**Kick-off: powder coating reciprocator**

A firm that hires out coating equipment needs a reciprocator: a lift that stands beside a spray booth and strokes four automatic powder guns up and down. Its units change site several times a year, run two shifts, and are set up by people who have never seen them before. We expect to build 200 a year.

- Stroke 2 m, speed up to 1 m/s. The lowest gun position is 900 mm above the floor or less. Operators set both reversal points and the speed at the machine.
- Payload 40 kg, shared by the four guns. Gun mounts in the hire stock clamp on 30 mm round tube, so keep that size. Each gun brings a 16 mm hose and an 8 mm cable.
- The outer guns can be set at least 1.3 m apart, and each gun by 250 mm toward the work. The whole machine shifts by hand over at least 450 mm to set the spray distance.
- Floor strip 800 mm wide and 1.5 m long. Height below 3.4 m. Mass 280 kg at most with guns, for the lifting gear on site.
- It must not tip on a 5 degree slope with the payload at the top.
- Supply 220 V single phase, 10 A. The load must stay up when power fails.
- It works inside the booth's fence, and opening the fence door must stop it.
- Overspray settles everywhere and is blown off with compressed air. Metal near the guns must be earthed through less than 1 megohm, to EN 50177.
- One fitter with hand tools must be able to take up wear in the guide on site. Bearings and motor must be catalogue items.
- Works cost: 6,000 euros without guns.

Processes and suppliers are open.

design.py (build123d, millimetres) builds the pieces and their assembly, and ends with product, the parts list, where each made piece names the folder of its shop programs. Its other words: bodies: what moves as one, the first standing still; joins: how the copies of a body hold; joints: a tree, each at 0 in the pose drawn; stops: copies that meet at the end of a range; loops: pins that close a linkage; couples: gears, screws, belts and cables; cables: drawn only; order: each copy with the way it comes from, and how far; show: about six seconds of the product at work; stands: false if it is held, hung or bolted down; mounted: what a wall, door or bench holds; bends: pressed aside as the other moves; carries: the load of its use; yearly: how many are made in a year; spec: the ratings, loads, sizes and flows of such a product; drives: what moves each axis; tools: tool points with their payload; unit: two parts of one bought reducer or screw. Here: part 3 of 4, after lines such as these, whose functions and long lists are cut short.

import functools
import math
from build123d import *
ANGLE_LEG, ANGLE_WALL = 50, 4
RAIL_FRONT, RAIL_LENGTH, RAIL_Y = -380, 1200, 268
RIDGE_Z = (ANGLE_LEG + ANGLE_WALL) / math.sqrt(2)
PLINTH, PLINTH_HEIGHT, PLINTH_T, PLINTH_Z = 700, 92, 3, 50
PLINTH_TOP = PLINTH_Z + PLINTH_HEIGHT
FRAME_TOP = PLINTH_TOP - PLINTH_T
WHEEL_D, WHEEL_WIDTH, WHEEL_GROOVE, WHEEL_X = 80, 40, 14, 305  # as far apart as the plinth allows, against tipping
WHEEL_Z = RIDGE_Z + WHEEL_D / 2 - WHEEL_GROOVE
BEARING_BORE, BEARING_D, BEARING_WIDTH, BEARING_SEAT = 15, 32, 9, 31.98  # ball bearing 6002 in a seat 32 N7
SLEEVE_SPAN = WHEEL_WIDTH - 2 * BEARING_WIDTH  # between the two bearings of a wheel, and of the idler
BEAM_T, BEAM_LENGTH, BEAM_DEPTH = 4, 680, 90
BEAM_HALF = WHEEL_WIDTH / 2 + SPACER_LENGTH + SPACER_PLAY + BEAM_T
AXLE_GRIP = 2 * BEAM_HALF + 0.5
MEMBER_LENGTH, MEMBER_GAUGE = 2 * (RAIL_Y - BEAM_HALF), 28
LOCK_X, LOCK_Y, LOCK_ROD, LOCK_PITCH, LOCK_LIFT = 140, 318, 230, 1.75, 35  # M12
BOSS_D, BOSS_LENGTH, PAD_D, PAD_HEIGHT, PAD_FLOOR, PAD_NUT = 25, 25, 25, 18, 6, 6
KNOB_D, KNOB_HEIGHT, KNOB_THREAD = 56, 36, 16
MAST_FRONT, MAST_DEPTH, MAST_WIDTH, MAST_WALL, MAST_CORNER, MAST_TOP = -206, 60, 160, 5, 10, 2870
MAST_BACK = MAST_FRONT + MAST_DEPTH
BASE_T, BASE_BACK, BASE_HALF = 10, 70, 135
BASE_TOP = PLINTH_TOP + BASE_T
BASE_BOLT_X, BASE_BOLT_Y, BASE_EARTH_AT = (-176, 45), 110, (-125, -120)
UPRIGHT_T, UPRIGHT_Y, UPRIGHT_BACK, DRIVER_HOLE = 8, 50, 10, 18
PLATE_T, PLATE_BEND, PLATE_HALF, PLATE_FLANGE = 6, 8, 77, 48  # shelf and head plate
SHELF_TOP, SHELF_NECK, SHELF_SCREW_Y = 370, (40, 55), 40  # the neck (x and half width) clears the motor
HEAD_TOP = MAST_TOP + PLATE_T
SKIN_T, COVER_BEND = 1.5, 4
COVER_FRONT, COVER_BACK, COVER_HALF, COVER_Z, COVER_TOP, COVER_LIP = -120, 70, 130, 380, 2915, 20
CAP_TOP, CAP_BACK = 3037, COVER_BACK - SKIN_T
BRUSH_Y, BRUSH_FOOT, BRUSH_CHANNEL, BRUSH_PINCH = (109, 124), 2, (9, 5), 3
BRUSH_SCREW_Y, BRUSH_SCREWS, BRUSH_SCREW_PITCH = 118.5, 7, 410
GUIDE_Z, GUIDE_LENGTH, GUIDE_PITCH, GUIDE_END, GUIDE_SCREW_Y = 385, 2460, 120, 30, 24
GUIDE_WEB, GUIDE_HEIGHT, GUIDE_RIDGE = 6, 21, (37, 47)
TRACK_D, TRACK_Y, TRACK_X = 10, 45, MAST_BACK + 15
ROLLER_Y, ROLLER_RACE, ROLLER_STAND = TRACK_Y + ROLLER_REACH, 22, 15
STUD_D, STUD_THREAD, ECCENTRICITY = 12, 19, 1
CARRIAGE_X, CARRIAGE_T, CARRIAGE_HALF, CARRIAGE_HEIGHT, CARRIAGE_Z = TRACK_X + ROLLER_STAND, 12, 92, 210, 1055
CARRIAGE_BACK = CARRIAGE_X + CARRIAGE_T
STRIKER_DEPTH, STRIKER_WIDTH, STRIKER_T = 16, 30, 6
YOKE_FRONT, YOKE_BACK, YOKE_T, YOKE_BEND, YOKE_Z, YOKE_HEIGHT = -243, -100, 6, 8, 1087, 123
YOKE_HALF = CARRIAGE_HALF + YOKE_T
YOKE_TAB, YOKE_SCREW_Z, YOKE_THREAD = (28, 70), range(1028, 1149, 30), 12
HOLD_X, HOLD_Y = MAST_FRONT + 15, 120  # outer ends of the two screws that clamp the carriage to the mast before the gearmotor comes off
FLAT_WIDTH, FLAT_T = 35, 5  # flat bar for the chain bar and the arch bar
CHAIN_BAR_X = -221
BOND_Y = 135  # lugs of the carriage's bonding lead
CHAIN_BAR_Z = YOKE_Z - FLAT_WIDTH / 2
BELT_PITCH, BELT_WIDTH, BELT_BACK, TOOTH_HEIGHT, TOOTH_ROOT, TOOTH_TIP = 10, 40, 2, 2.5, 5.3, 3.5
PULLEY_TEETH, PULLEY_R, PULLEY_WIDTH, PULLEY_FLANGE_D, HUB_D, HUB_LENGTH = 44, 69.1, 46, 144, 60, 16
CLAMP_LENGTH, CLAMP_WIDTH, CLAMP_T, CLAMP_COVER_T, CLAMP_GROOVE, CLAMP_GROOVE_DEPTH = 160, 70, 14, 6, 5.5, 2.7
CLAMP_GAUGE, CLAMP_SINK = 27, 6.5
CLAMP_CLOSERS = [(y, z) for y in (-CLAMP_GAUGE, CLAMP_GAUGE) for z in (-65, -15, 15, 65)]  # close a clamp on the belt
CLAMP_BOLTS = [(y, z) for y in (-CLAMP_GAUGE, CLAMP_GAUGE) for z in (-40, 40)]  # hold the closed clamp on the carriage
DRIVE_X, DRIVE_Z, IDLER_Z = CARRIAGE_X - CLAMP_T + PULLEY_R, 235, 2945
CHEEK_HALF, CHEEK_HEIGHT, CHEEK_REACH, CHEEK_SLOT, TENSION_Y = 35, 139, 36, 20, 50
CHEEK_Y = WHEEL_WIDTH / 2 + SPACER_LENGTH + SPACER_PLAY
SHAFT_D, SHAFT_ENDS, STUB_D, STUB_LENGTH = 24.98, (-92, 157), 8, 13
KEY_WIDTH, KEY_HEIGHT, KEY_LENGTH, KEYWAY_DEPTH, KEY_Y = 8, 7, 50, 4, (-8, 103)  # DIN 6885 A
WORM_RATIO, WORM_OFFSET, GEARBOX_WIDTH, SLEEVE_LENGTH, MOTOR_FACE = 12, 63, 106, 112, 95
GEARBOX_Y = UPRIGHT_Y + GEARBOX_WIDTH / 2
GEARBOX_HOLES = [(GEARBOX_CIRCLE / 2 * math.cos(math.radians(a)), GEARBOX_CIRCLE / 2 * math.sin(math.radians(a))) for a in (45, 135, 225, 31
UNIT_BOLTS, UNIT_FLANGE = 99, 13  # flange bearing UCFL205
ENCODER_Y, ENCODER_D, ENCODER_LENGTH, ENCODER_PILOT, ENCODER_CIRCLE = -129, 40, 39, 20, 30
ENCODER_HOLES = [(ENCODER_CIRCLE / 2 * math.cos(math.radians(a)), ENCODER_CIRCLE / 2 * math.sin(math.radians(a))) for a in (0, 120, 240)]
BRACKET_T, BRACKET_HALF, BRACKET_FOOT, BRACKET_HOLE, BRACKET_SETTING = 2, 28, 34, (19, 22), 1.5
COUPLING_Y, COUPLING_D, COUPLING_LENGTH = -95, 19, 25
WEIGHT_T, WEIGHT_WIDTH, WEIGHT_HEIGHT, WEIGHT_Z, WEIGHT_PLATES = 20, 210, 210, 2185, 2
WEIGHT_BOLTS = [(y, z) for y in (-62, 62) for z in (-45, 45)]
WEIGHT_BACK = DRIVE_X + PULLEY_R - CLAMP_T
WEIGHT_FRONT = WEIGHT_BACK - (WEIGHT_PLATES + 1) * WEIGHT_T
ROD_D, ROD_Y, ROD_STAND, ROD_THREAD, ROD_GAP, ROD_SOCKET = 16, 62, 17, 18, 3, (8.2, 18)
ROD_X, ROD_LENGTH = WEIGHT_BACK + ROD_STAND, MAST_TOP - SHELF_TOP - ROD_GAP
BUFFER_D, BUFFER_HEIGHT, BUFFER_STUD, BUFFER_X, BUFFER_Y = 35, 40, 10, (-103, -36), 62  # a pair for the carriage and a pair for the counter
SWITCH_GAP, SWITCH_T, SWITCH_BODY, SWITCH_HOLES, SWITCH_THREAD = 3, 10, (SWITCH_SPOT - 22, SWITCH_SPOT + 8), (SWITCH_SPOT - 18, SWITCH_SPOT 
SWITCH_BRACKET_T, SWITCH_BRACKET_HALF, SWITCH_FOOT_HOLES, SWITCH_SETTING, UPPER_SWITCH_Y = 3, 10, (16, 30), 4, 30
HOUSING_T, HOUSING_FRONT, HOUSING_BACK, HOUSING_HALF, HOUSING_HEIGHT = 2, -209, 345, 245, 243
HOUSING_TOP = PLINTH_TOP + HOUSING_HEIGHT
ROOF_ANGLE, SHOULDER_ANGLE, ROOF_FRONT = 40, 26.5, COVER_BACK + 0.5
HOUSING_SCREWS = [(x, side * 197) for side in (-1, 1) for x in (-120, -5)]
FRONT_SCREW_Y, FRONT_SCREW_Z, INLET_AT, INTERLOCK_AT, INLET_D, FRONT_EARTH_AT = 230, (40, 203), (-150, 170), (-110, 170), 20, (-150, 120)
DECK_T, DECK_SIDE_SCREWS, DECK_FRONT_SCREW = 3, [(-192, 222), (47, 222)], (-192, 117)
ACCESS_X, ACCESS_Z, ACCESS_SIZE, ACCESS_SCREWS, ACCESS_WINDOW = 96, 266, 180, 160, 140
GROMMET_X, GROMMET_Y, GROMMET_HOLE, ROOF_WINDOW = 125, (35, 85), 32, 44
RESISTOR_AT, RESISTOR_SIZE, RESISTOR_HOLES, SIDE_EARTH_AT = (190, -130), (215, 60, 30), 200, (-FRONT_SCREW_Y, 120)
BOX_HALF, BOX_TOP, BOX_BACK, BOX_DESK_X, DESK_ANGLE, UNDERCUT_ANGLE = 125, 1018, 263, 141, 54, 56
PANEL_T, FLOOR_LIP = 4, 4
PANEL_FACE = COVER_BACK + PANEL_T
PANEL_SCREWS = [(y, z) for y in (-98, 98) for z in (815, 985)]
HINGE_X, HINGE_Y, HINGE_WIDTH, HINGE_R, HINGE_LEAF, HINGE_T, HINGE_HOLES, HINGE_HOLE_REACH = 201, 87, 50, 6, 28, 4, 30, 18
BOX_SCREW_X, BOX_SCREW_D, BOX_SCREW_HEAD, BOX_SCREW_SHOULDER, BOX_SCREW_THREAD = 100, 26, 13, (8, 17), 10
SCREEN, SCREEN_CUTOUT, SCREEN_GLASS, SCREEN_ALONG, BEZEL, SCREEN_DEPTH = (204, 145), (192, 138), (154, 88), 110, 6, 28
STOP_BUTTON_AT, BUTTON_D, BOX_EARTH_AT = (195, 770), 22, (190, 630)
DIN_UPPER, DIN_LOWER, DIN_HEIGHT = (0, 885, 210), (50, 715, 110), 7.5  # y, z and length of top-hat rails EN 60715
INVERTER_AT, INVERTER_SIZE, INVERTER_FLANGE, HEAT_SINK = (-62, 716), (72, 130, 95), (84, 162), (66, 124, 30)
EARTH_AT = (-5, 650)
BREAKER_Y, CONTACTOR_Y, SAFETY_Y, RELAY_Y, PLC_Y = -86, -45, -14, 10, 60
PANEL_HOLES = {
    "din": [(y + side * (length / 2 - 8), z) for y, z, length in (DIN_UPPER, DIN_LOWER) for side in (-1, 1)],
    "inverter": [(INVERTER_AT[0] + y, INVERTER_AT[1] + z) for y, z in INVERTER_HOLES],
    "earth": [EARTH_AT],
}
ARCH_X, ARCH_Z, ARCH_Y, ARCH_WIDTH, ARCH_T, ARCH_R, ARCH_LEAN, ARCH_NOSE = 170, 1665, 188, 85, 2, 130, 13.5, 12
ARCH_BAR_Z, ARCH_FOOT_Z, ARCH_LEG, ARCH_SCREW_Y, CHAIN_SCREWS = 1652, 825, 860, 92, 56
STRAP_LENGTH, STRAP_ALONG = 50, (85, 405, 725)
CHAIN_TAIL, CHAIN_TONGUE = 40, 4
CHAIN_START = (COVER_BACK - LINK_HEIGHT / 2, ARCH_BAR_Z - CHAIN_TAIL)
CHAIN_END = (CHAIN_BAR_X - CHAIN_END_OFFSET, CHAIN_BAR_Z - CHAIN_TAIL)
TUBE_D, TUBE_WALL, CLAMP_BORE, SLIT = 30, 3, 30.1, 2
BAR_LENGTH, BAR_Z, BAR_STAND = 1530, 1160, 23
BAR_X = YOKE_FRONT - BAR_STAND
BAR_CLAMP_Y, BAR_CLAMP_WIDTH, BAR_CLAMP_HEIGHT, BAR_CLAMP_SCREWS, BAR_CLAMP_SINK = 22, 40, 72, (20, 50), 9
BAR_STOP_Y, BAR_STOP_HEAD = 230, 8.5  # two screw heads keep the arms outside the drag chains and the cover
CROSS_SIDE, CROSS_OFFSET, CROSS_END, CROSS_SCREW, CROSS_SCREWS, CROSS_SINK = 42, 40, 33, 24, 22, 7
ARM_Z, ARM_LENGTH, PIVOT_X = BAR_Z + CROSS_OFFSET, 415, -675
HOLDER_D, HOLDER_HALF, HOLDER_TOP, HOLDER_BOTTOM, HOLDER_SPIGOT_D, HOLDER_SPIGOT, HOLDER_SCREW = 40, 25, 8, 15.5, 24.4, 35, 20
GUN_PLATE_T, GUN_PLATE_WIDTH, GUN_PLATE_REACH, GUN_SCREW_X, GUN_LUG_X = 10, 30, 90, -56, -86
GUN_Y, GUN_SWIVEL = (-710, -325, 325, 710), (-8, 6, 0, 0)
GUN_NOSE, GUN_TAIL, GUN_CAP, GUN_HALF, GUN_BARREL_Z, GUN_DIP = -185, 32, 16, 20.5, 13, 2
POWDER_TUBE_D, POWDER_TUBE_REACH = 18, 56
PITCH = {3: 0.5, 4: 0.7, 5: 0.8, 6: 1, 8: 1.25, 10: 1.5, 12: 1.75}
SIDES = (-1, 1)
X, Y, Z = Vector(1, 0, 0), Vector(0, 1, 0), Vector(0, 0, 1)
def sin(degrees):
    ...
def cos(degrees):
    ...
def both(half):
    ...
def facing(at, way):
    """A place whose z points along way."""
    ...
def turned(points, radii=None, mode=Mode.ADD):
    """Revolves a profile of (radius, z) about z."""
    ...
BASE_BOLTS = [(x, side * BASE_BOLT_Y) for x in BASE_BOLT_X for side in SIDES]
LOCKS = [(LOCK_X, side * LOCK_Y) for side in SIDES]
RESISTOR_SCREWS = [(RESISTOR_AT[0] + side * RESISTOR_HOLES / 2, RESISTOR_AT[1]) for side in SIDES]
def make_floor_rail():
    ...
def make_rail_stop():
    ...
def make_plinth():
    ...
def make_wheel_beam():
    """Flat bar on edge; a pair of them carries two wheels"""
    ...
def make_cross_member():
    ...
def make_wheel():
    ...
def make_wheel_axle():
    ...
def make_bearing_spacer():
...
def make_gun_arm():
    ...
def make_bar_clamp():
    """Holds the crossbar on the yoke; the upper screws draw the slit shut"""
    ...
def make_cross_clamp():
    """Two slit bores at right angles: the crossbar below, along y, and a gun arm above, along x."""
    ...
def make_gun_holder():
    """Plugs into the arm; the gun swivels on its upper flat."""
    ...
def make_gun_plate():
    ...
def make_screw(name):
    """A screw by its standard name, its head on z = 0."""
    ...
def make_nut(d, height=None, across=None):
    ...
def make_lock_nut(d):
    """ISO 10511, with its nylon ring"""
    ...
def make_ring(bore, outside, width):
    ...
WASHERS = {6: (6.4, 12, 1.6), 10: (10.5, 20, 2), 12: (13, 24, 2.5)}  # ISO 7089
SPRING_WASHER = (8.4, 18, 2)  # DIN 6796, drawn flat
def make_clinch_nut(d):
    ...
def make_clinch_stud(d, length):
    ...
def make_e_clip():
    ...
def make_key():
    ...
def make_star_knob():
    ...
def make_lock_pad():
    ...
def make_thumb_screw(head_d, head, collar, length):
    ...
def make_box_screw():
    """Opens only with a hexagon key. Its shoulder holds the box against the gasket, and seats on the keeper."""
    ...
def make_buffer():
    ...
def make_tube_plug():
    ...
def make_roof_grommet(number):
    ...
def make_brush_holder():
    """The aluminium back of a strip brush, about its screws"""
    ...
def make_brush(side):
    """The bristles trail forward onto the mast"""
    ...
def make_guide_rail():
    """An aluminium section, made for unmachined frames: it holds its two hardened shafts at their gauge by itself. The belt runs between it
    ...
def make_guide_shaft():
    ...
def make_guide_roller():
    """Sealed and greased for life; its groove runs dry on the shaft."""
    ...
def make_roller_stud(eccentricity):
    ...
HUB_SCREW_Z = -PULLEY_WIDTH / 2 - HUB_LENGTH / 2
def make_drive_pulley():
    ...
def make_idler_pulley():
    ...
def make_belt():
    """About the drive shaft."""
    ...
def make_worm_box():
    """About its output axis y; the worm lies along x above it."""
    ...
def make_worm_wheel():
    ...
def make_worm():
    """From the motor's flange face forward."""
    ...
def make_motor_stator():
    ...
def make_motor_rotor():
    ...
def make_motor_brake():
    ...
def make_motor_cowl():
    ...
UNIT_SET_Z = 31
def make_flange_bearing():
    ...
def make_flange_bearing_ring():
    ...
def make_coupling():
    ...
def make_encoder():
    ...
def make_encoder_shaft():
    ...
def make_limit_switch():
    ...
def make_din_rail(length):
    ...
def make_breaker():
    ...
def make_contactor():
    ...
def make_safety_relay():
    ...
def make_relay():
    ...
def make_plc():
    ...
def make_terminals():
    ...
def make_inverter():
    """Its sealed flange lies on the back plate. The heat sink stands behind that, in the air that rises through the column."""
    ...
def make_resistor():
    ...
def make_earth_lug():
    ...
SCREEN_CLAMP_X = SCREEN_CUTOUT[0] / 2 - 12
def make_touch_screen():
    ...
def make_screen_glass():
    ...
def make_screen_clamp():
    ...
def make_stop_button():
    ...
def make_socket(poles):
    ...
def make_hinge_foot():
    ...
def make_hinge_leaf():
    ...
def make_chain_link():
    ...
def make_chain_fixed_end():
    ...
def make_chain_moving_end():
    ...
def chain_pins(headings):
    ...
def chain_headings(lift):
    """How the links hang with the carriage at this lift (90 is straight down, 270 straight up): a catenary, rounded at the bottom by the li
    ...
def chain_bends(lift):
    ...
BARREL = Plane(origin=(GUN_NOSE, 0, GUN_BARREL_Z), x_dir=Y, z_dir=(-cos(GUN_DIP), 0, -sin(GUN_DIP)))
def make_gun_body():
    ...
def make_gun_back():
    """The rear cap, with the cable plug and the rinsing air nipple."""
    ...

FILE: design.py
def make_gun_tube():
    start, end = GUN_NOSE - GUN_TAIL - GUN_CAP - 2, GUN_NOSE - GUN_TAIL - GUN_CAP - POWDER_TUBE_REACH
    with BuildPart() as part:
        turned([(5, 14), (POWDER_TUBE_D / 2 - 2, 14), (POWDER_TUBE_D / 2 - 2, start), (POWDER_TUBE_D / 2, start), (POWDER_TUBE_D / 2, end), (5, end)])
    return part.part


def make_gun_nut():
    with BuildPart() as nut:
        turned([(15, 1), (19, 1), (19, 72), (13, 95), (9, 95), (9, 14), (15, 14)], {2: 30})
    return nut.part


def make_gun_nozzle():
    with BuildPart() as nozzle:
        turned([(5, 14), (9, 14), (9, 112), (7, 114), (7, 120), (10, 124), (10, 134), (5, 134)])
    return nozzle.part


# =====================================================================================================================
# Places
# =====================================================================================================================
def flat(at, up=Z, along=X):
    return Location(Plane(origin=at, x_dir=along, z_dir=up))


def sideways(x, y, z):
    """A flat piece whose x and y are the machine's x and z; its thickness runs toward -y."""
    return flat((x, y, z), -Y)


def upright_at(x, y, z, way=1):
    """A flat piece whose y is up and whose thickness runs along x."""
    return flat((x, y, z), way * X, way * Y)


def facing_all(points, way):
    return [facing(p, way) for p in points]


HALF_TURN = Rot(0, 0, 180)
HOUSING = Pos(0, 0, PLINTH_TOP)
BOX = Pos(HINGE_AXIS)
DRIVE_AXIS = flat((DRIVE_X, 0, DRIVE_Z), Y)
MOTOR = Pos(DRIVE_X + MOTOR_FACE, GEARBOX_Y, DRIVE_Z + WORM_OFFSET)
UNIT, COUPLING, ENCODER = (sideways(DRIVE_X, y, DRIVE_Z) for y in (-UPRIGHT_Y, COUPLING_Y, ENCODER_Y))
IDLER = sideways(DRIVE_X, 0, IDLER_Z)
WHEEL_AT = [(end * WHEEL_X, side * RAIL_Y, WHEEL_Z) for side in SIDES for end in SIDES]
WHEELS = [flat(at, Y * math.copysign(1, at[1]), Z) for at in WHEEL_AT]
HUBS = WHEELS + [IDLER]
BEARINGS = [place * Rot(turn, 0, 0) * Pos(0, 0, SLEEVE_SPAN / 2) for place in HUBS for turn in (0, 180)]
SPACERS = [place * Pos(0, 0, BEARING_WIDTH) for place in BEARINGS]
SWITCHES = [flat((x, y, SHELF_TOP), Z, way * X) for x, y, way in SWITCH_AT]
ROLLER_AT = [upright_at(TRACK_X, y, CARRIAGE_Z + z) for y, z in ROLLERS]
STUD_SEATS = [upright_at(CARRIAGE_BACK, y, CARRIAGE_Z + z) for y, z in ROLLER_STUDS]
ARCHES = [Pos(ARCH_X, side * ARCH_Y, ARCH_Z) for side in SIDES]
STRAPS = [arch * flat((on_leg(ARCH_R - ARCH_T, s)[0], 0, on_leg(ARCH_R - ARCH_T, s)[1]), (cos(ARCH_LEAN), 0, -sin(ARCH_LEAN)), (sin(ARCH_LEAN), 0, cos(ARCH_LEAN)))
          for arch in ARCHES for s in STRAP_ALONG]
HEADINGS, BENDS = chain_headings(0), chain_bends(0)
PINS = chain_pins(HEADINGS)
CHAIN_LINKS = [Pos(x, side * ARCH_Y, z) * Rot(0, heading, 0) for side in SIDES for (x, z), heading in zip(PINS, HEADINGS)]
CROSS_CLAMPS = [Pos(BAR_X, y, BAR_Z) for y in GUN_Y]
HOLDERS = [flat((PIVOT_X, y, ARM_Z), X, -Z) for y in GUN_Y]
GUNS = [Pos(PIVOT_X, y, ARM_Z + HOLDER_TOP + GUN_PLATE_T) * Rot(0, 0, turn) for y, turn in zip(GUN_Y, GUN_SWIVEL)]
ARM_BACK = PIVOT_X + HOLDER_HALF + ARM_LENGTH
SCREEN_AT = BOX * Location(DESK)
ACCESS = [flat((ACCESS_X, side * HOUSING_HALF, ACCESS_Z), side * Y, -side * X) for side in SIDES]
DECK_SCREWS = [(x, side * y) for side in SIDES for x, y in DECK_SIDE_SCREWS] + [(DECK_FRONT_SCREW[0], side * DECK_FRONT_SCREW[1]) for side in SIDES]
FRONT_SCREWS = [(side * FRONT_SCREW_Y, PLINTH_TOP + z) for side in SIDES for z in FRONT_SCREW_Z]
ARCH_SCREWS = [(side * ARCH_SCREW_Y, ARCH_BAR_Z) for side in SIDES]
STOP_BUTTON = facing((STOP_BUTTON_AT[0], BOX_HALF, STOP_BUTTON_AT[1]), Y)
BOX_EARTH = flat((BOX_EARTH_AT[0], BOX_HALF - SKIN_T, BOX_EARTH_AT[1]), -Y, -X)
INLET, INTERLOCK = (facing((HOUSING_FRONT, y, PLINTH_TOP + z), -X) for y, z in (INLET_AT, INTERLOCK_AT))
BASE_EARTH = flat((*BASE_EARTH_AT, BASE_TOP), Z, Y)
SIDE_EARTH = HOUSING * upright_at(HOUSING_FRONT + 2 * HOUSING_T, *SIDE_EARTH_AT)
BOND_LUGS = [upright_at(PANEL_FACE, BOND_Y, ARCH_FOOT_Z) * HALF_TURN, upright_at(CHAIN_BAR_X, BOND_Y, CHAIN_BAR_Z, -1)]
ROOF_GROMMETS = [HOUSING * flat(on_roof(GROMMET_X, y, 0, PANEL_T), ROOF.z_dir, ROOF.x_dir) for y in GROMMET_Y]
BUFFER_PLACES = facing_all([(*p, SHELF_TOP) for p in BUFFERS], Z) + facing_all([(*p, MAST_TOP) for p in BUFFERS], -Z)
BELT_CLAMPS = [upright_at(CARRIAGE_X, 0, CARRIAGE_Z, -1), upright_at(WEIGHT_BACK, 0, WEIGHT_Z)]
CLAMP_STACK = CLAMP_T + BELT_BACK


def on_panel(y, z, above=0.0):
    return upright_at(PANEL_FACE + above, y, z)


# Each use of a screw: its standard name, and the place of every head. Socket screws are class 12.9, hexagon bolts and rods 8.8.
# On the mast, the drive and all that the belt moves, a screw without a lock nut is set with medium thread locker.
SCREWS = {
    "Base bolt": ("ISO4017 M10x30", facing_all([(*p, BASE_TOP + WASHERS[10][2]) for p in BASE_BOLTS], Z)),
    "Rail screw": ("ISO10642 M5x12", facing_all([(MAST_BACK + GUIDE_WEB, y, GUIDE_Z + z) for y, z in RAIL_SCREWS], X)),
    "Yoke screw": ("ISO4762 M6x16", [facing((CARRIAGE_X + CARRIAGE_T / 2, side * YOKE_HALF, z), side * Y) for side in SIDES for z in YOKE_SCREW_Z]),
    "Carriage lock screw": ("ISO4026 M8x30", [facing((HOLD_X, side * HOLD_Y, YOKE_Z + YOKE_HEIGHT / 2), side * Y) for side in SIDES]),
    "Carriage belt screw": ("ISO4762 M6x16", facing_all([(CARRIAGE_X - CLAMP_SINK, y, CARRIAGE_Z + z) for y, z in CLAMP_CLOSERS], X)),
    "Clamp bolt": ("ISO4762 M6x35", facing_all([(CARRIAGE_BACK + WASHERS[6][2], y, CARRIAGE_Z + z) for y, z in CLAMP_BOLTS], X)),
    "Weight belt screw": ("ISO4762 M6x30", facing_all([(WEIGHT_BACK + CLAMP_STACK + CLAMP_COVER_T, y, WEIGHT_Z + z) for y, z in CLAMP_CLOSERS], X)),
    "Weight bolt": ("ISO4017 M10x55", facing_all([(WEIGHT_FRONT, y, WEIGHT_Z + z) for y, z in WEIGHT_BOLTS], -X)),
    "Shoe screw": ("ISO4762 M6x45", facing_all([(ROD_X + ROD_STAND + WASHERS[6][2], y, WEIGHT_Z + z) for y, z in SHOE_SCREWS], X)),
    "Rod bolt": ("ISO4017 M8x20", facing_all([(*p, SHELF_TOP - PLATE_T) for p in RODS], -Z)),
    "Rod pin": ("ISO4017 M8x20", facing_all([(*p, HEAD_TOP) for p in RODS], Z)),
    "Tension screw": ("ISO4017 M8x80", facing_all([(DRIVE_X, side * TENSION_Y, HEAD_TOP + CHEEK_HEIGHT) for side in SIDES], Z)),
    "Gearbox screw": ("ISO4762 M8x20", facing_all([(DRIVE_X + x, UPRIGHT_Y - UPRIGHT_T, DRIVE_Z + z) for x, z in GEARBOX_HOLES], -Y)),
    "Bearing bolt": ("ISO4017 M12x40", [UNIT * Pos(0, side * UNIT_BOLTS / 2, UNIT_FLANGE + WASHERS[12][2]) for side in SIDES]),
    "Pulley set screw": ("ISO4026 M8x16", [DRIVE_AXIS * facing((0, SHAFT_D / 2 + 16, HUB_SCREW_Z), Y)]),
    "Bearing set screw": ("ISO4026 M6x6", [UNIT * facing((0, SHAFT_D / 2 + 6, UNIT_SET_Z), Y)]),
    "Coupling set screw": ("ISO4026 M4x6", [COUPLING * facing((0, d / 2 + 6, z), Y) for d, z in ((STUB_D - 0.02, 4), (6, COUPLING_LENGTH - 4))]),
    "Encoder screw": ("ISO4762 M3x8", [ENCODER * facing((*p, -BRACKET_T), -Z) for p in ENCODER_HOLES]),
    "Encoder foot screw": ("ISO4762 M6x10", facing_all([(*p, BASE_TOP + BRACKET_T) for p in ENCODER_FEET], Z)),
    "Switch screw": ("ISO4762 M3x10", [place * facing((SWITCH_BRACKET_T, 0, z), X) for place in SWITCHES for z in SWITCH_HOLES]),
    "Switch foot screw": ("ISO4762 M5x10", [place * Pos(x, 0, SWITCH_BRACKET_T) for place in SWITCHES for x in SWITCH_FOOT_HOLES]),
    "Base earth screw": ("ISO7045 M4x8", [BASE_EARTH * Pos(0, 0, 1)]),
    "Cover screw": ("ISO7045 M6x10", facing_all([(COVER_BACK, *p) for p in HEAD_SCREWS + SHELF_SCREWS], X)),
    "Brush screw": ("ISO7045 M4x6", facing_all([(COVER_FRONT - BRUSH_FOOT, side * BRUSH_SCREW_Y, z) for side in SIDES for z in BRUSH_SCREW_Z], -X)),
    "Hatch screw": ("ISO7045 M5x8", facing_all([(x, COVER_HALF + SKIN_T, z) for x, z in HATCH_SCREWS], Y)),
    "Housing screw": ("ISO4762 M6x12", facing_all([(*p, PLINTH_TOP + HOUSING_T + WASHERS[6][2]) for p in HOUSING_SCREWS], Z)),
    "Front screw": ("ISO7045 M5x8", facing_all([(HOUSING_FRONT, *p) for p in FRONT_SCREWS], -X)),
    "Front earth screw": ("ISO7045 M4x10", [facing((HOUSING_FRONT, FRONT_EARTH_AT[0], PLINTH_TOP + FRONT_EARTH_AT[1]), -X)]),
    "Deck screw": ("ISO7045 M5x8", facing_all([(*p, HOUSING_TOP + DECK_T) for p in DECK_SCREWS], Z)),

    "Access screw": ("ISO7045 M5x8", [place * Pos(*p, HOUSING_T) for place in ACCESS for p in ACCESS_HOLES]),
    "Panel screw": ("ISO7045 M6x12", [on_panel(*p) for p in PANEL_SCREWS]),
    "DIN rail screw": ("ISO7045 M4x6", [on_panel(*p, 1) for p in PANEL_HOLES["din"]]),
    "Inverter screw": ("ISO7045 M4x8", [on_panel(*p, 4) for p in PANEL_HOLES["inverter"]]),
    "Resistor screw": ("ISO7045 M4x8", facing_all([(*p, PLINTH_TOP + 2) for p in RESISTOR_SCREWS], Z)),
    "Bond screw": ("ISO7045 M4x6", [place * Pos(0, 0, 1) for place in BOND_LUGS]),
    "Earth screw": ("ISO7045 M4x6", [on_panel(*EARTH_AT, 1)]),
    "Hinge foot screw": ("ISO7045 M4x12", [HOUSING * facing(on_roof(HINGE_X, y, HINGE_HOLE_REACH, PANEL_T + HINGE_T), ROOF.z_dir) for y in HINGE_SCREW_Y]),
    "Hinge leaf screw": ("ISO7045 M4x6", [BOX * Location(UNDERCUT) * Pos(HINGE_HOLE_REACH, y, 0) for y in HINGE_SCREW_Y]),
    "Screen screw": ("ISO7045 M4x10", [SCREEN_AT * facing((side * SCREEN_CLAMP_X, 0, -SCREEN_DEPTH - 2), -Z) for side in SIDES]),
    "Arch bar screw": ("ISO7045 M6x12", facing_all([(COVER_BACK + FLAT_T, *p) for p in ARCH_SCREWS], X)),
    "Arch foot screw": ("ISO7045 M6x16", facing_all([(PANEL_FACE + ARCH_T, y, ARCH_FOOT_Z) for y in CHAIN_SCREW_Y], X)),
    "Arch top screw": ("ISO7045 M6x20", facing_all([(COVER_BACK - CHAIN_TONGUE, y, ARCH_BAR_Z) for y in CHAIN_SCREW_Y], -X)),
    "Chain screw": ("ISO7045 M6x18", facing_all([(CHAIN_BAR_X - CHAIN_TONGUE, y, CHAIN_BAR_Z) for y in CHAIN_SCREW_Y], -X)),
    "Bar clamp screw": ("ISO4762 M8x55", facing_all([(BAR_X - BAR_STAND + BAR_CLAMP_SINK, *p) for p in BAR_SCREWS], -X)),
    "Bar stop screw": ("ISO4762 M5x6", facing_all([(BAR_X - TUBE_D / 2, y, BAR_Z) for y in both(BAR_STOP_Y)], -X)),
    "Spacing screw": ("ISO4762 M6x35", [place * facing((CROSS_SIDE / 2 - CROSS_SINK, side * CROSS_SCREWS / 2, -CROSS_SCREW), X) for place in CROSS_CLAMPS for side in SIDES]),
    "Reach screw": ("ISO4762 M6x35", [place * facing((side * CROSS_SCREWS / 2, CROSS_SINK - CROSS_SIDE / 2, CROSS_OFFSET + CROSS_SCREW), -Y) for place in CROSS_CLAMPS for side in SIDES]),
    "Holder screw": ("ISO7045 M5x10", facing_all([(PIVOT_X + HOLDER_HALF + HOLDER_SCREW, y, ARM_Z - TUBE_D / 2) for y in GUN_Y], -Z)),
    "Swivel screw": ("ISO4762 M8x35", facing_all([(PIVOT_X, y, ARM_Z - HOLDER_BOTTOM - SPRING_WASHER[2]) for y in GUN_Y], -Z)),
}


def under(use, depth, turned_over=False):
    """The places so far under the heads of these screws: for their washers, or, turned over, for their nuts."""
    return [place * Pos(0, 0, -depth) * Rot(180 * turned_over, 0, 0) for place in SCREWS[use][1]]


NUTS = {
    "Frame weld nut": under("Base bolt", WASHERS[10][2] + BASE_T + PLINTH_T + ANGLE_WALL, True),
    "Plinth nut": under("Housing screw", WASHERS[6][2] + HOUSING_T + PLINTH_T, True),
    "Resistor nut": under("Resistor screw", 2 + PLINTH_T, True),
    "Roller nut": [place * Pos(0, 0, WASHERS[12][2]) for place in STUD_SEATS],
    "Bearing nut": under("Bearing bolt", WASHERS[12][2] + UNIT_FLANGE + UPRIGHT_T, True),
    "Tension nut": under("Tension screw", PLATE_T, True),
    "Carriage lock nut": under("Carriage lock screw", HOLD_Y - YOKE_HALF),
    "Bar clamp nut": under("Bar clamp screw", 2 * BAR_STAND - BAR_CLAMP_SINK + YOKE_T, True),
    "Brush nut": under("Brush screw", BRUSH_FOOT + SKIN_T, True),
    "Hatch nut": under("Hatch screw", 2 * SKIN_T, True),
    "Arch foot nut": under("Arch foot screw", ARCH_T + PANEL_T, True),
    "Arch top nut": under("Arch top screw", CHAIN_TONGUE + FLAT_T + ARCH_T, True),
    "Chain nut": under("Chain screw", CHAIN_TONGUE + FLAT_T, True),
    "Cover nut": under("Panel screw", PANEL_T + SKIN_T, True) + under("Arch bar screw", FLAT_T + SKIN_T, True),
    "Housing nut": under("Access screw", 2 * HOUSING_T, True) + under("Front screw", 2 * HOUSING_T, True) + under("Deck screw", DECK_T + HOUSING_T, True),
    "Earth nut": under("Front earth screw", HOUSING_T + 1, True) + [place * Pos(0, 0, 1) for place in (BOX_EARTH, SIDE_EARTH)],
    "Roof nut": under("Hinge foot screw", HINGE_T + PANEL_T + HOUSING_T, True),
}


def placed(piece, places):
    return [place * piece for place in places]


def screws(use):
    return placed(make_screw(SCREWS[use][0]), SCREWS[use][1])


if __name__ == "__main__":
    knob_z = LOCK_LIFT + PAD_FLOOR + LOCK_ROD - KNOB_THREAD
    barrels = [gun * Location(BARREL) for gun in GUNS]
    assembly = Compound(children=[
        # Floor rails
        *placed(make_floor_rail(), [Pos(RAIL_FRONT, side * RAIL_Y, RIDGE_Z) * Rot(225, 0, 0) for side in SIDES]),  # Floor rail
        *placed(make_rail_stop(), [Pos(x, side * RAIL_Y, 0) * Rot(0, 0, turn) for side in SIDES for x, turn in ((RAIL_FRONT, 180), (RAIL_FRONT + RAIL_LENGTH, 0))]),  # Rail stop
        # Plinth and running gear
        Pos(0, 0, PLINTH_Z) * make_plinth(),  # Plinth-1
        *placed(make_clinch_nut(6), NUTS["Plinth nut"]),  # Plinth nut
        *placed(make_clinch_nut(4), NUTS["Resistor nut"]),  # Resistor nut
        *placed(make_wheel_beam(), [Pos(0, side * RAIL_Y + y, FRAME_TOP) for side in SIDES for y in both(BEAM_HALF - BEAM_T / 2)]),  # Wheel beam
        *placed(make_cross_member(), [Pos(x - MEMBER_GAUGE, 0, FRAME_TOP) * Rot(180, 0, 0) for x in BASE_BOLT_X]),  # Cross member
        *placed(make_nut(10, 8, 17), NUTS["Frame weld nut"]),  # Frame weld nut
        *placed(make_wheel(), WHEELS),  # Wheel
        *placed(make_wheel_axle(), [place * Pos(0, 0, -BEAM_HALF) for place in WHEELS]),  # Wheel axle
        *placed(make_e_clip(), [place * Pos(0, 0, AXLE_GRIP - BEAM_HALF) for place in WHEELS]),  # Axle clip
        *placed(make_ring(21, BEARING_D, BEARING_WIDTH), BEARINGS),  # Bearing outer ring
        *placed(make_ring(BEARING_BORE, 20.4, BEARING_WIDTH), BEARINGS),  # Bearing inner ring
        *placed(make_bearing_spacer(), SPACERS),  # Bearing spacer
        *placed(make_bearing_sleeve(), [place * Pos(0, 0, -SLEEVE_SPAN / 2) for place in HUBS]),  # Bearing sleeve
        *placed(make_lock_boss(), facing_all([(*p, FRAME_TOP) for p in LOCKS], -Z)),  # Lock boss
        *placed(make_screw(f"ROD M12x{LOCK_ROD}"), [Pos(*p, knob_z + KNOB_THREAD) for p in LOCKS]),  # Lock rod
        *placed(make_star_knob(), [Pos(*p, knob_z) for p in LOCKS]),  # Lock knob
        *placed(make_nut(12), facing_all([(*p, knob_z) for p in LOCKS], -Z)),  # Knob nut
        *placed(make_lock_pad(), [Pos(*p, LOCK_LIFT) for p in LOCKS]),  # Lock pad
        *placed(make_nut(12, PAD_NUT), [Pos(*p, LOCK_LIFT + PAD_HEIGHT) for p in LOCKS]),  # Pad nut
        # Mast
        Pos(0, 0, PLINTH_TOP) * make_base_plate(),  # Base plate-1
        Pos(MAST_FRONT + MAST_DEPTH / 2, 0, BASE_TOP) * make_mast(),  # Mast-1
        sideways(DRIVE_X, UPRIGHT_Y, DRIVE_Z) * make_gearbox_upright(),  # Gearbox upright-1
        sideways(DRIVE_X, UPRIGHT_T - UPRIGHT_Y, DRIVE_Z) * make_bearing_upright(),  # Bearing upright-1
        Pos(0, 0, SHELF_TOP - PLATE_T) * make_shelf(),  # Shelf-1
        Pos(0, 0, MAST_TOP) * make_head_plate(),  # Head plate-1
        *placed(make_idler_cheek(), [Pos(DRIVE_X, -CHEEK_Y, HEAD_TOP) * HALF_TURN, Pos(DRIVE_X, CHEEK_Y, HEAD_TOP)]),  # Idler cheek
        *placed(make_head_rib(), [Pos(0, side * (CHEEK_Y + 1.5 * PLATE_T), HEAD_TOP) for side in SIDES]),  # Head rib
        *screws("Base bolt"),  # Base bolt
        *placed(make_ring(*WASHERS[10]), under("Base bolt", WASHERS[10][2])),  # Base washer
        *screws("Base earth screw"),  # Base earth screw
        Pos(MAST_BACK, 0, GUIDE_Z) * make_guide_rail(),  # Guide rail-1
        *placed(make_guide_shaft(), [Pos(TRACK_X, y, GUIDE_Z) for y in both(TRACK_Y)]),  # Guide shaft
        *screws("Rail screw"),  # Rail screw
        *placed(make_buffer(), BUFFER_PLACES),  # Buffer
        *placed(make_switch_bracket(), SWITCHES),  # Switch bracket
        *placed(make_limit_switch(), SWITCHES),  # Limit switch
        *screws("Switch screw"),  # Switch screw
        *screws("Switch foot screw"),  # Switch foot screw
        # Drive
        Pos(DRIVE_X, GEARBOX_Y, DRIVE_Z) * make_worm_box(),  # Worm box-1
        DRIVE_AXIS * Pos(0, 0, GEARBOX_Y) * make_worm_wheel(),  # Worm wheel-1
        MOTOR * make_worm(),  # Worm-1
        MOTOR * make_motor_stator(),  # Motor stator-1
        MOTOR * make_motor_rotor(),  # Motor rotor-1
        MOTOR * make_motor_brake(),  # Motor brake-1
        MOTOR * make_motor_cowl(),  # Motor cowl-1
        *screws("Gearbox screw"),  # Gearbox screw
        DRIVE_AXIS * make_drive_shaft(),  # Drive shaft-1
        *placed(make_key(), [DRIVE_AXIS * Pos(SHAFT_D / 2 - KEYWAY_DEPTH, 0, y) for y in KEY_Y]),  # Key
        DRIVE_AXIS * make_drive_pulley(),  # Drive pulley-1
        *screws("Pulley set screw"),  # Pulley set screw
        UNIT * make_flange_bearing(),  # Flange bearing-1
        UNIT * make_flange_bearing_ring(),  # Flange bearing ring-1
        *screws("Bearing bolt"),  # Bearing bolt
        *placed(make_ring(*WASHERS[12]), under("Bearing bolt", WASHERS[12][2])),  # Bearing washer
        *placed(make_lock_nut(12), NUTS["Bearing nut"]),  # Bearing nut
        *screws("Bearing set screw"),  # Bearing set screw
        COUPLING * make_coupling(),  # Coupling-1
        *screws("Coupling set screw"),  # Coupling set screw
        ENCODER * make_encoder(),  # Encoder-1
        ENCODER * make_encoder_shaft(),  # Encoder shaft-1
        Pos(DRIVE_X, ENCODER_Y, BASE_TOP) * make_encoder_bracket(),  # Encoder bracket-1
        *screws("Encoder screw"),  # Encoder screw
        *screws("Encoder foot screw"),  # Encoder foot screw
        IDLER * make_idler_pulley(),  # Idler pulley-1
        IDLER * make_idler_spindle(),  # Idler spindle-1
        *screws("Tension screw"),  # Tension screw
        *placed(make_nut(8), NUTS["Tension nut"]),  # Tension nut
        Pos(DRIVE_X, 0, DRIVE_Z) * make_belt(),  # Belt-1
        # Carriage
        upright_at(CARRIAGE_X, 0, CARRIAGE_Z) * make_carriage_plate(),  # Carriage plate-1
        *placed(make_striker(), [Pos(CARRIAGE_BACK, y, CARRIAGE_Z + z) for z in both((CARRIAGE_HEIGHT - STRIKER_T) / 2) for y in both(BUFFER_Y)]),  # Striker
        *placed(make_guide_roller(), ROLLER_AT),  # Guide roller
        *placed(make_roller_stud(0), ROLLER_AT[:2]),  # Roller stud
        *placed(make_roller_stud(ECCENTRICITY), ROLLER_AT[2:]),  # Eccentric stud
        *placed(make_ring(*WASHERS[12]), STUD_SEATS),  # Roller washer
        *placed(make_lock_nut(12), NUTS["Roller nut"]),  # Roller nut
        Pos(0, 0, YOKE_Z) * make_yoke(),  # Yoke-1
        Pos(CHAIN_BAR_X, 0, CHAIN_BAR_Z) * make_chain_bar(),  # Chain bar-1
        *placed(make_brush_ramp(), [flat((0, side * YOKE_HALF, YOKE_Z + YOKE_HEIGHT / 2), side * Z) for side in SIDES]),  # Brush ramp
        *screws("Yoke screw"),  # Yoke screw
        *screws("Carriage lock screw"),  # Carriage lock screw
        *placed(make_nut(8), NUTS["Carriage lock nut"]),  # Carriage lock nut
        *placed(make_belt_clamp(), BELT_CLAMPS),  # Belt clamp
        BELT_CLAMPS[0] * Pos(0, 0, CLAMP_STACK) * make_clamp_nut_plate(),  # Clamp nut plate-1
        *screws("Carriage belt screw"),  # Carriage belt screw
        *screws("Clamp bolt"),  # Clamp bolt
        *placed(make_ring(*WASHERS[6]), under("Clamp bolt", WASHERS[6][2])),  # Clamp washer
        # Counterweight
        upright_at(WEIGHT_BACK - WEIGHT_T, 0, WEIGHT_Z) * make_weight_carrier(),  # Weight carrier-1
        *placed(make_weight_plate(), [upright_at(WEIGHT_BACK - (i + 2) * WEIGHT_T, 0, WEIGHT_Z) for i in range(WEIGHT_PLATES)]),  # Weight plate
        *screws("Weight bolt"),  # Weight bolt
        *placed(make_weight_shoe(), [Pos(ROD_X, y, WEIGHT_Z + z) * Rot(0, 0, turn) for turn in (0, 180) for y, z in SHOES]),  # Weight shoe
        *screws("Shoe screw"),  # Shoe screw
        *placed(make_ring(*WASHERS[6]), under("Shoe screw", WASHERS[6][2])),  # Shoe washer
        BELT_CLAMPS[1] * Pos(0, 0, CLAMP_STACK) * make_clamp_cover(),  # Clamp cover-1
        *screws("Weight belt screw"),  # Weight belt screw
        *placed(make_guide_rod(), [Pos(*p, SHELF_TOP) for p in RODS]),  # Guide rod
        *screws("Rod bolt"),  # Rod bolt
        *screws("Rod pin"),  # Rod pin
        # Cover, cap and housing
        Pos((MAST_FRONT + CAP_BACK) / 2, 0, MAST_TOP) * make_cap(),  # Cap-1
        Pos(0, 0, COVER_Z) * make_cover(),  # Cover-1
        *placed(make_clinch_nut(6), NUTS["Cover nut"]),  # Cover nut
        *screws("Cover screw"),  # Cover screw
        *placed(make_brush_holder(), [flat((COVER_FRONT, side * BRUSH_SCREW_Y, BRUSH_MIDDLE), side * Z) for side in SIDES]),  # Brush holder
        Pos(0, 0, 0) * make_brush(-1),  # Near brush-1
        Pos(0, 0, 0) * make_brush(1),  # Far brush-1
        *screws("Brush screw"),  # Brush screw
        *placed(make_clinch_nut(4), NUTS["Brush nut"]),  # Brush nut
        sideways(0, COVER_HALF + SKIN_T, 0) * make_hatch(),  # Hatch-1
        *screws("Hatch screw"),  # Hatch screw
        *placed(make_clinch_nut(5), NUTS["Hatch nut"]),  # Hatch nut
        HOUSING * make_near_side(),  # Near side-1
        HOUSING * make_far_side(),  # Far side-1
        HOUSING * make_housing_back(),  # Housing back-1
        *placed(make_housing_gusset(), [upright_at(ROOF_FRONT + HOUSING_T * (side < 0), side * (COVER_HALF + 1), HOUSING_TOP, side) for side in SIDES]),  # Housing gusset
        *placed(make_clinch_nut(5), NUTS["Housing nut"]),  # Housing nut
        *placed(make_clinch_nut(4), NUTS["Roof nut"]),  # Roof nut
        *screws("Housing screw"),  # Housing screw
        *placed(make_ring(*WASHERS[6]), under("Housing screw", WASHERS[6][2])),  # Housing washer
        ROOF_GROMMETS[0] * make_roof_grommet(0),  # Power grommet-1
        ROOF_GROMMETS[1] * make_roof_grommet(1),  # Signal grommet-1
        HOUSING * Pos(HOUSING_FRONT, 0, 0) * make_front_panel(),  # Front panel-1
        *screws("Front screw"),  # Front screw
        INLET * make_socket(3),  # Mains inlet-1
        INLET * facing((0, 0, -HOUSING_T), -Z) * make_nut(INLET_D, 4, 25),  # Inlet nut-1
        INTERLOCK * make_socket(12),  # Interlock socket-1
        INTERLOCK * facing((0, 0, -HOUSING_T), -Z) * make_nut(INLET_D, 4, 25),  # Interlock nut-1
        *screws("Front earth screw"),  # Front earth screw
        upright_at(HOUSING_FRONT + HOUSING_T, FRONT_EARTH_AT[0], PLINTH_TOP + FRONT_EARTH_AT[1]) * make_earth_lug(),  # Earth lug-2
        SIDE_EARTH * Pos(0, 0, -HOUSING_T) * make_clinch_stud(4, 10),  # Earth stud-1
        SIDE_EARTH * make_earth_lug(),  # Earth lug-4
        BASE_EARTH * make_earth_lug(),  # Earth lug-5
        BOX_EARTH * Rot(180, 0, 0) * make_screw("ROD M4x10"),  # Weld stud-1
        *placed(make_lock_nut(4), NUTS["Earth nut"]),  # Earth nut
        Pos(*RESISTOR_AT, PLINTH_TOP) * make_resistor(),  # Braking resistor-1
        *screws("Resistor screw"),  # Resistor screw
        *placed(make_deck_plate(), [flat((0, 0, HOUSING_TOP + DECK_T / 2), side * Z) for side in SIDES]),  # Deck plate
        *screws("Deck screw"),  # Deck screw
        *placed(make_access_plate(), ACCESS),  # Access plate
        *screws("Access screw"),  # Access screw
        # Control box
        BOX * make_back_plate(),  # Back plate-1
        Pos(PANEL_FACE, 0, BOX_TOP - BOX_SCREW_SHOULDER[1]) * make_keeper(),  # Keeper-1
        *screws("Panel screw"),  # Panel screw
        on_panel(*DIN_UPPER[:2]) * make_din_rail(DIN_UPPER[2]),  # Upper DIN rail-1
        on_panel(*DIN_LOWER[:2]) * make_din_rail(DIN_LOWER[2]),  # Lower DIN rail-1
        *screws("DIN rail screw"),  # DIN rail screw
        on_panel(BREAKER_Y, DIN_UPPER[1]) * make_breaker(),  # Breaker-1
        on_panel(CONTACTOR_Y, DIN_UPPER[1]) * make_contactor(),  # Contactor-1
        on_panel(SAFETY_Y, DIN_UPPER[1]) * make_safety_relay(),  # Safety relay-1
        on_panel(RELAY_Y, DIN_UPPER[1]) * make_relay(),  # Brake relay-1
        on_panel(PLC_Y, DIN_UPPER[1]) * make_plc(),  # PLC-1
        on_panel(*DIN_LOWER[:2]) * make_terminals(),  # Terminals-1
        on_panel(*INVERTER_AT) * make_inverter(),  # Inverter-1
        *screws("Inverter screw"),  # Inverter screw
        on_panel(*EARTH_AT) * make_earth_lug(),  # Earth lug-1
        *screws("Earth screw"),  # Earth screw
        *placed(make_hinge_foot(), [BOX * flat((0, side * HINGE_Y, 0), ROOF.z_dir, ROOF.x_dir) for side in SIDES]),  # Hinge foot
        *placed(make_hinge_leaf(), [BOX * flat((0, side * HINGE_Y, 0), UNDERCUT.z_dir, UNDERCUT.x_dir) for side in SIDES]),  # Hinge leaf
        *screws("Hinge foot screw"),  # Hinge foot screw
        *screws("Hinge leaf screw"),  # Hinge leaf screw
        BOX * make_box_shell(),  # Box shell-1
        BOX * sideways(0, SKIN_T - BOX_HALF, 0) * make_box_side(),  # Box side-1
        BOX * sideways(0, BOX_HALF, 0) * make_box_button_side(),  # Box button side-1
        BOX * make_box_rim(),  # Box rim-1
        BOX * make_box_gasket(),  # Box gasket-1
        SCREEN_AT * make_touch_screen(),  # Touch screen-1
        SCREEN_AT * make_screen_glass(),  # Screen glass-1
        *placed(make_screen_clamp(), [SCREEN_AT * HALF_TURN, SCREEN_AT]),  # Screen clamp
        *screws("Screen screw"),  # Screen screw
        STOP_BUTTON * make_stop_button(),  # Stop button-1
        STOP_BUTTON * facing((0, 0, -SKIN_T), -Z) * make_nut(BUTTON_D, 5, 28),  # Button nut-1
        BOX_EARTH * make_earth_lug(),  # Earth lug-3
        Pos(BOX_SCREW_X, 0, BOX_TOP) * make_box_screw(),  # Box screw-1
        # Hose arches and drag chains
        Pos(COVER_BACK, 0, ARCH_BAR_Z) * make_arch_bar(),  # Arch bar-1
        *screws("Arch bar screw"),  # Arch bar screw
        *placed(make_arch_floor(), ARCHES),  # Arch floor
        *placed(make_arch_cheek(), [arch * sideways(0, y, 0) for arch in ARCHES for y in (ARCH_T - ARCH_WIDTH / 2, ARCH_WIDTH / 2)]),  # Arch cheek
        *placed(make_arch_strap(), STRAPS),  # Arch strap
        *screws("Arch foot screw"),  # Arch foot screw
        *placed(make_lock_nut(6), NUTS["Arch foot nut"]),  # Arch foot nut
        *screws("Arch top screw"),  # Arch top screw
        *placed(make_lock_nut(6), NUTS["Arch top nut"]),  # Arch top nut
        *placed(make_chain_fixed_end(), [Pos(CHAIN_START[0], side * ARCH_Y, CHAIN_START[1]) * Rot(0, 90, 0) for side in SIDES]),  # Chain fixed end
        *placed(make_chain_link(), CHAIN_LINKS),  # Chain link
        *placed(make_chain_moving_end(), [Pos(CHAIN_END[0], side * ARCH_Y, CHAIN_END[1]) * Rot(0, 270, 0) for side in SIDES]),  # Chain moving end
        *screws("Chain screw"),  # Chain screw
        *placed(make_lock_nut(6), NUTS["Chain nut"]),  # Chain nut
        *placed(make_earth_lug(), BOND_LUGS),  # Bond lug
        *screws("Bond screw"),  # Bond screw
        # Crossbar, arms and guns
        *placed(make_bar_clamp(), [Pos(BAR_X, side * BAR_CLAMP_Y, BAR_Z) for side in SIDES]),  # Bar clamp
        *screws("Bar clamp screw"),  # Bar clamp screw
        *placed(make_lock_nut(8), NUTS["Bar clamp nut"]),  # Bar clamp nut
        flat((BAR_X, -BAR_LENGTH / 2, BAR_Z), Y) * make_crossbar(),  # Crossbar-1
        *screws("Bar stop screw"),  # Bar stop screw
        *placed(make_tube_plug(), facing_all([(ARM_BACK, y, ARM_Z) for y in GUN_Y], X) + [facing((BAR_X, side * BAR_LENGTH / 2, BAR_Z), side * Y) for side in SIDES]),  # Tube plug
        *placed(make_cross_clamp(), CROSS_CLAMPS),  # Cross clamp
        *screws("Spacing screw"),  # Spacing screw
        *screws("Reach screw"),  # Reach screw
        *placed(make_gun_arm(), [place * Pos(0, 0, HOLDER_HALF) for place in HOLDERS]),  # Gun arm
        *placed(make_gun_holder(), HOLDERS),  # Gun holder
        *screws("Holder screw"),  # Holder screw
        *screws("Swivel screw"),  # Swivel screw
        *placed(make_ring(*SPRING_WASHER), under("Swivel screw", SPRING_WASHER[2])),  # Swivel washer
        *placed(make_gun_plate(), [gun * Pos(0, 0, -GUN_PLATE_T) for gun in GUNS]),  # Gun plate
        *placed(make_thumb_screw(16, 7, 26, 16), [gun * facing((GUN_SCREW_X, 0, -GUN_PLATE_T), -Z) for gun in GUNS]),  # Gun screw
        *placed(make_gun_body(), GUNS),  # Gun body
        *placed(make_gun_back(), GUNS),  # Gun back
        *placed(make_gun_tube(), barrels),  # Gun tube
        *placed(make_gun_nut(), barrels),  # Gun nut
        *placed(make_gun_nozzle(), barrels),  # Gun nozzle
    ])

# =====================================================================================================================
# Product
# =====================================================================================================================
ORANGE, BLACK, ZINC, ALUMINIUM = "#ff5a14 paint", "#1e1e20 paint", "zinc steel", "aluminium"
S235, DC01, C45, FREE_STEEL, STAINLESS, AL = "mild steel S235", "steel DC01", "steel C45", "free-cutting steel 11SMnPb30", "stainless steel 304", "aluminium 6061-T6"
S355 = "structural steel S355"
MADE = {
    (S235, BLACK): "Floor rail, Rail stop, Base plate, Mast, Gearbox upright, Bearing upright, Shelf, Head plate, Head rib, Idler cheek, Chain bar, "
                   "Weight carrier, Weight plate, Deck plate, Back plate, Keeper, Arch bar",
    (S235, ORANGE): "Plinth, Wheel beam, Cross member",
    (S235, ZINC): "Carriage plate, Striker, Clamp nut plate, Clamp cover, Encoder bracket, Switch bracket",
    (STAINLESS, "stainless steel"): "Guide rod",
    (S355, "chrome"): "Crossbar",
    (DC01, ORANGE): "Cover, Hatch, Near side, Far side, Housing back, Housing gusset, Front panel",
    (DC01, BLACK): "Brush ramp, Cap, Access plate, Box shell, Box side, Box button side, Box rim, Arch floor, Arch cheek, Arch strap",
    (C45, ZINC): "Wheel, Wheel axle, Idler spindle",
    (C45, "blackened steel"): "Drive shaft",
    (FREE_STEEL, ZINC): "Bearing spacer, Bearing sleeve",
    (AL, ALUMINIUM): "Belt clamp, Gun arm, Bar clamp, Cross clamp",
    (AL, BLACK): "Gun holder, Gun plate",
    ("acetal (POM)", "black plastic"): "Weight shoe",
}
GEARMOTOR = f"worm gearbox size 63, ratio {WORM_RATIO}, with brake motor 0.75 kW 220 V 3.5 A 1400 rpm, brake 10 Nm"

GUIDE, ROLLER = f"roller rail, aluminium with two hardened shafts 10, gauge 90, {GUIDE_LENGTH} long", "track roller LFR5301, sealed, on its stud M12"
BRUSH = f"strip brush, antistatic bristles 42 long in an angled aluminium back, {BRUSH_LENGTH} long"
CHAIN, GUN = "drag chain 25 x 57 R65 with end brackets", "automatic corona powder gun 100 kV"
HINGE, SCREEN_UNIT, ENCODER_UNIT = "torque hinge 50 x 56, 8 Nm", "touch screen 7 inch 24 V 5 W with clamps", "incremental encoder 1024 pulses 24 V 2 W"
BUTTON = "emergency stop button 22 mm, IP65, latching, 2 NC 24 V 3 A"
SOCKET, INTERLOCK_SOCKET = "mains inlet, keyed, 3 poles 250 V 15 A", "panel socket, keyed, 12 poles 24 V 3 A"


def thread(d, start, way, length, male=False, pitch=None):
    return {"male": male, "d": d, "pitch": pitch or PITCH[d], "from": list(Vector(start)), "to": list(Vector(start) + way * length)}


def bought(name, material, finish, grams=None, threads=None):
    return {"bought": name, "material": material, "finish": finish, **({"grams": grams} if grams else {}), **({"threads": threads} if threads else {})}


STANDARD = {
    "ISO7089 M6": ["Housing washer", "Shoe washer", "Clamp washer"], "ISO7089 M10": ["Base washer"], "ISO7089 M12": ["Bearing washer", "Roller washer"],
    "ISO4032 M8": ["Tension nut", "Carriage lock nut"], "ISO4032 M12": ["Knob nut"], "ISO4035 M12": ["Pad nut"],
    "ISO10511 M4": ["Earth nut"], "ISO7040 M6": ["Arch foot nut", "Arch top nut", "Chain nut"], "ISO7040 M8": ["Bar clamp nut"], "ISO7040 M12": ["Bearing nut", "Roller nut"],
    "CLINCH M4": ["Roof nut", "Resistor nut", "Brush nut"], "CLINCH M5": ["Housing nut", "Hatch nut"], "CLINCH M6": ["Plinth nut", "Cover nut"], "STUD M4x10": ["Earth stud"],
    "DIN6799 12": ["Axle clip"], "BEARING 6002": ["Bearing outer ring", "Bearing inner ring"], f"ROD M12x{LOCK_ROD}": ["Lock rod"],
}
MOTOR_PAINT, GREY, DARK = "#5a7fa8 paint", "light grey plastic", "black plastic"
BOUGHT = {
    "Frame weld nut": bought("weld nut DIN 929 M10", S235, "steel", threads=[thread(10, (0, 0, 0), Z, 8)]),
    "Weld stud": bought("weld stud M4 x 10", S235, "copper", threads=[thread(4, (0, 0, 0), -Z, 10, True)]),
    "Swivel washer": bought("conical spring washer DIN 6796 8", "spring steel", ZINC),
    "Lock knob": bought("star knob 56 M12", "PA6-GF30", DARK, 70, [thread(12, (0, 0, 0), Z, KNOB_THREAD + 4)]),
    "Lock pad": bought("thrust pad 25 M12", "PA6-GF30", DARK, threads=[thread(12, (0, 0, PAD_HEIGHT), -Z, PAD_HEIGHT - PAD_FLOOR)]),
    "Guide rail": bought(GUIDE, AL, ALUMINIUM),
    "Guide shaft": bought(GUIDE, "bearing steel 100Cr6", "chrome"),
    "Guide roller": bought(ROLLER, "bearing steel 100Cr6", "steel"),
    **{name: bought(ROLLER, "bearing steel 100Cr6", "steel", threads=[thread(STUD_D, (0, -offset, ROLLER_STAND + CARRIAGE_T), Z, STUD_THREAD, True)])
       for name, offset in (("Roller stud", 0), ("Eccentric stud", ECCENTRICITY))},
    "Power grommet": bought("membrane grommet for a 32 mm hole, pierced for four cables", "rubber EPDM", "black rubber"),
    "Signal grommet": bought("membrane grommet for a 32 mm hole, pierced for five cables", "rubber EPDM", "black rubber"),
    "Brush holder": bought(BRUSH, AL, BLACK),
    **{name: {**bought(BRUSH, "PA6", DARK), "flexible": True} for name in ("Near brush", "Far brush")},
    "Box gasket": bought("hollow sponge rubber profile 10 x 5, self-adhesive", "rubber EPDM", "black rubber", 35),
    "Buffer": bought("parabolic rubber buffer 35 x 40 with M8 stud", "rubber NR", "black rubber", 55, [thread(8, (0, 0, 0), -Z, BUFFER_STUD, True)]),
    "Limit switch": bought("flat inductive proximity switch 24 V 0.2 A NC, 5 mm range", "PBT-GF30", "yellow plastic", 12, [thread(3, (0, 0, z), -X, SWITCH_THREAD) for z in SWITCH_HOLES]),
    "Worm box": bought(GEARMOTOR, "aluminium A380", MOTOR_PAINT, 4000, [thread(8, (x, -GEARBOX_WIDTH / 2, z), Y, 14) for x, z in GEARBOX_HOLES]),
    "Worm wheel": bought(GEARMOTOR, "phosphor bronze", "bronze", 1700),
    "Worm": bought(GEARMOTOR, "case-hardening steel 16MnCr5", "steel", 600),
    "Motor stator": bought(GEARMOTOR, "aluminium A380", MOTOR_PAINT, 7000),
    "Motor rotor": bought(GEARMOTOR, C45, "steel", 3200),
    "Motor brake": bought(GEARMOTOR, S235, "blackened steel", 1900),
    "Motor cowl": bought(GEARMOTOR, DC01, MOTOR_PAINT, 500),
    "Key": bought("parallel key DIN 6885 A 8 x 7 x 50", C45, "steel"),
    "Drive pulley": bought("timing pulley T10, 44 teeth, bore 25 with keyway, four holes 18", AL, ALUMINIUM, threads=[thread(8, (0, 12.5, HUB_SCREW_Z), Y, HUB_D / 2 - 12.5)]),
    "Idler pulley": bought("timing idler T10, 44 teeth, seats 32 N7", AL, ALUMINIUM),
    "Belt": bought("toothed belt T10 x 40, steel cords, 5860 long", "TPU", "white plastic", 1100),
    "Flange bearing": bought("flange bearing UCFL205", "cast iron", "dark green paint", 480),
    "Flange bearing ring": bought("flange bearing UCFL205", "bearing steel 100Cr6", "steel", 160, [thread(6, (0, 12.5, UNIT_SET_Z), Y, 4.5)]),
    "Coupling": bought("beam coupling 19 x 25, bores 8 and 6", AL, ALUMINIUM, threads=[thread(4, (0, r, z), Y, COUPLING_D / 2 - r) for r, z in ((STUB_D / 2, 4), (3, COUPLING_LENGTH - 4))]),
    "Encoder": bought(ENCODER_UNIT, AL, "dark grey paint", 90, [thread(3, (*p, 0), Z, 7) for p in ENCODER_HOLES]),
    "Encoder shaft": bought(ENCODER_UNIT, "stainless steel 303", "steel", 15),
    "Mains inlet": bought(SOCKET, "zinc", "chrome", 35, [thread(INLET_D, (0, 0, 0), -Z, 12, True, 1)]),
    "Inlet nut": bought(SOCKET, "brass C360", "chrome", threads=[thread(INLET_D, (0, 0, 0), Z, 4, False, 1)]),
    "Interlock socket": bought(INTERLOCK_SOCKET, "zinc", "chrome", 35, [thread(INLET_D, (0, 0, 0), -Z, 12, True, 1)]),
    "Interlock nut": bought(INTERLOCK_SOCKET, "brass C360", "chrome", threads=[thread(INLET_D, (0, 0, 0), Z, 4, False, 1)]),
    "Upper DIN rail": bought(f"top-hat rail 35 x 7.5, {DIN_UPPER[2]} long", "galvanised steel DX51D", ZINC),
    "Lower DIN rail": bought(f"top-hat rail 35 x 7.5, {DIN_LOWER[2]} long", "galvanised steel DX51D", ZINC),
    "Breaker": bought("circuit breaker, 2 poles, 230 V C10 A, with clip for DIN rail", "PA6 V0", "white plastic", 220),
    "Contactor": bought("contactor 25 A, coil 200 to 240 V, with mirror contact and clip for DIN rail", "PA6 V0", GREY, 230),
    "Safety relay": bought("safety relay 100 to 240 V, two channels, monitored reset, 2 NO and 1 NC 6 A, with clip for DIN rail", "PA6 V0", "yellow plastic", 200),
    "Brake relay": bought("relay, coil 24 V, two contacts 230 V 5 A, with clip for DIN rail", "PA6 V0", "blue plastic", 80),
    "PLC": bought("PLC 230 V 10 W, 8 inputs, 6 outputs, 24 V 0.4 A out, RS-485, with clip for DIN rail", "PC-ABS V0", "dark grey plastic", 350),
    "Terminals": bought("terminal strip, two levels of 12 ways, 2.5 mm2, with clip for DIN rail", "PA6 V0", GREY, 150),
    "Inverter": bought("frequency inverter 0.75 kW, 230 V single phase in, 4.2 A out, with brake chopper and enable input, flange mounted", "PC-ABS V0", "dark grey plastic", 1100),
    "Braking resistor": bought("braking resistor 200 ohm 300 W, sealed aluminium case, with thermal cut-out 120 C", AL, ALUMINIUM, 650),
    "Earth lug": bought("ring terminal M4 for the earth wires", "copper", "tin"),
    "Bond lug": bought("ring terminal M4 for the earth wires", "copper", "tin"),
    "Hinge foot": bought(HINGE, S235, BLACK),
    "Hinge leaf": bought(HINGE, S235, BLACK, threads=[thread(4, (HINGE_HOLE_REACH, side * HINGE_HOLES / 2, HINGE_R - SKIN_T), -Z, HINGE_T) for side in SIDES]),
    "Touch screen": bought(SCREEN_UNIT, "PC-ABS V0", "#a9a8ad plastic", 550, [thread(4, (side * SCREEN_CLAMP_X, 0, -SCREEN_DEPTH), Z, 10) for side in SIDES]),
    "Screen glass": bought(SCREEN_UNIT, "PC", "#eceef4 plastic"),
    "Screen clamp": bought("panel clamp of the touch screen", "galvanised steel DX51D", ZINC),
    "Stop button": bought(BUTTON, "PA6 V0", "red plastic", 45, [thread(BUTTON_D, (0, 0, 0), -Z, 14, True, 1)]),
    "Button nut": bought(BUTTON, "PA6 V0", DARK, threads=[thread(BUTTON_D, (0, 0, 0), Z, 5, False, 1)]),
    "Box screw": bought("cover screw M6, shoulder 8 x 17, smooth head 26 with hexagon socket and seal", "stainless steel 303", "stainless steel",
                        threads=[thread(6, (0, 0, -BOX_SCREW_SHOULDER[1]), -Z, BOX_SCREW_THREAD, True)]),
    "Gun screw": bought("high knurled thumb screw M6 x 16", S235, "blackened steel", threads=[thread(6, (0, 0, 0), -Z, 16, True)]),
    "Chain fixed end": bought(CHAIN, "PA6-GF30", DARK),
    "Chain link": bought(CHAIN, "PA6-GF30", DARK),
    "Chain moving end": bought(CHAIN, "PA6-GF30", DARK),
    "Tube plug": bought("domed ribbed plug for tube 30 x 3", "TPE", DARK),
    "Gun body": bought(GUN, "acetal (POM)", "#ffab2e plastic", 420, [thread(6, (GUN_SCREW_X, 0, 0), Z, 9)]),
    "Gun back": bought(GUN, "acetal (POM)", DARK),
    "Gun tube": bought(GUN, "PTFE", "white plastic"),
    "Gun nut": bought(GUN, "acetal (POM)", "#5c5a56 plastic"),
    "Gun nozzle": bought(GUN, "PTFE", "white plastic"),
}


def each(name, numbers=None):
    """Copies by name: the first so many, those of a list, or all of a screw or nut."""
    numbers = numbers or len(SCREWS[name][1] if name in SCREWS else NUTS[name])
    return [f"{name}-{n}" for n in (range(1, numbers + 1) if isinstance(numbers, int) else numbers)]


def one(names, n=1):
    return [f"{name}-{n}" for name in names.split(", ")]


def pair(name, n):
    """The two copies that belong to the n-th wheel, clamp or rail."""
    return each(name, (2 * n - 1, 2 * n))


def put(copies, way=None, travel=60, **more):
    return {"put": [copies] if isinstance(copies, str) else copies, **({"from": [round(v, 6) for v in way], "travel": travel} if way else {}), **more}
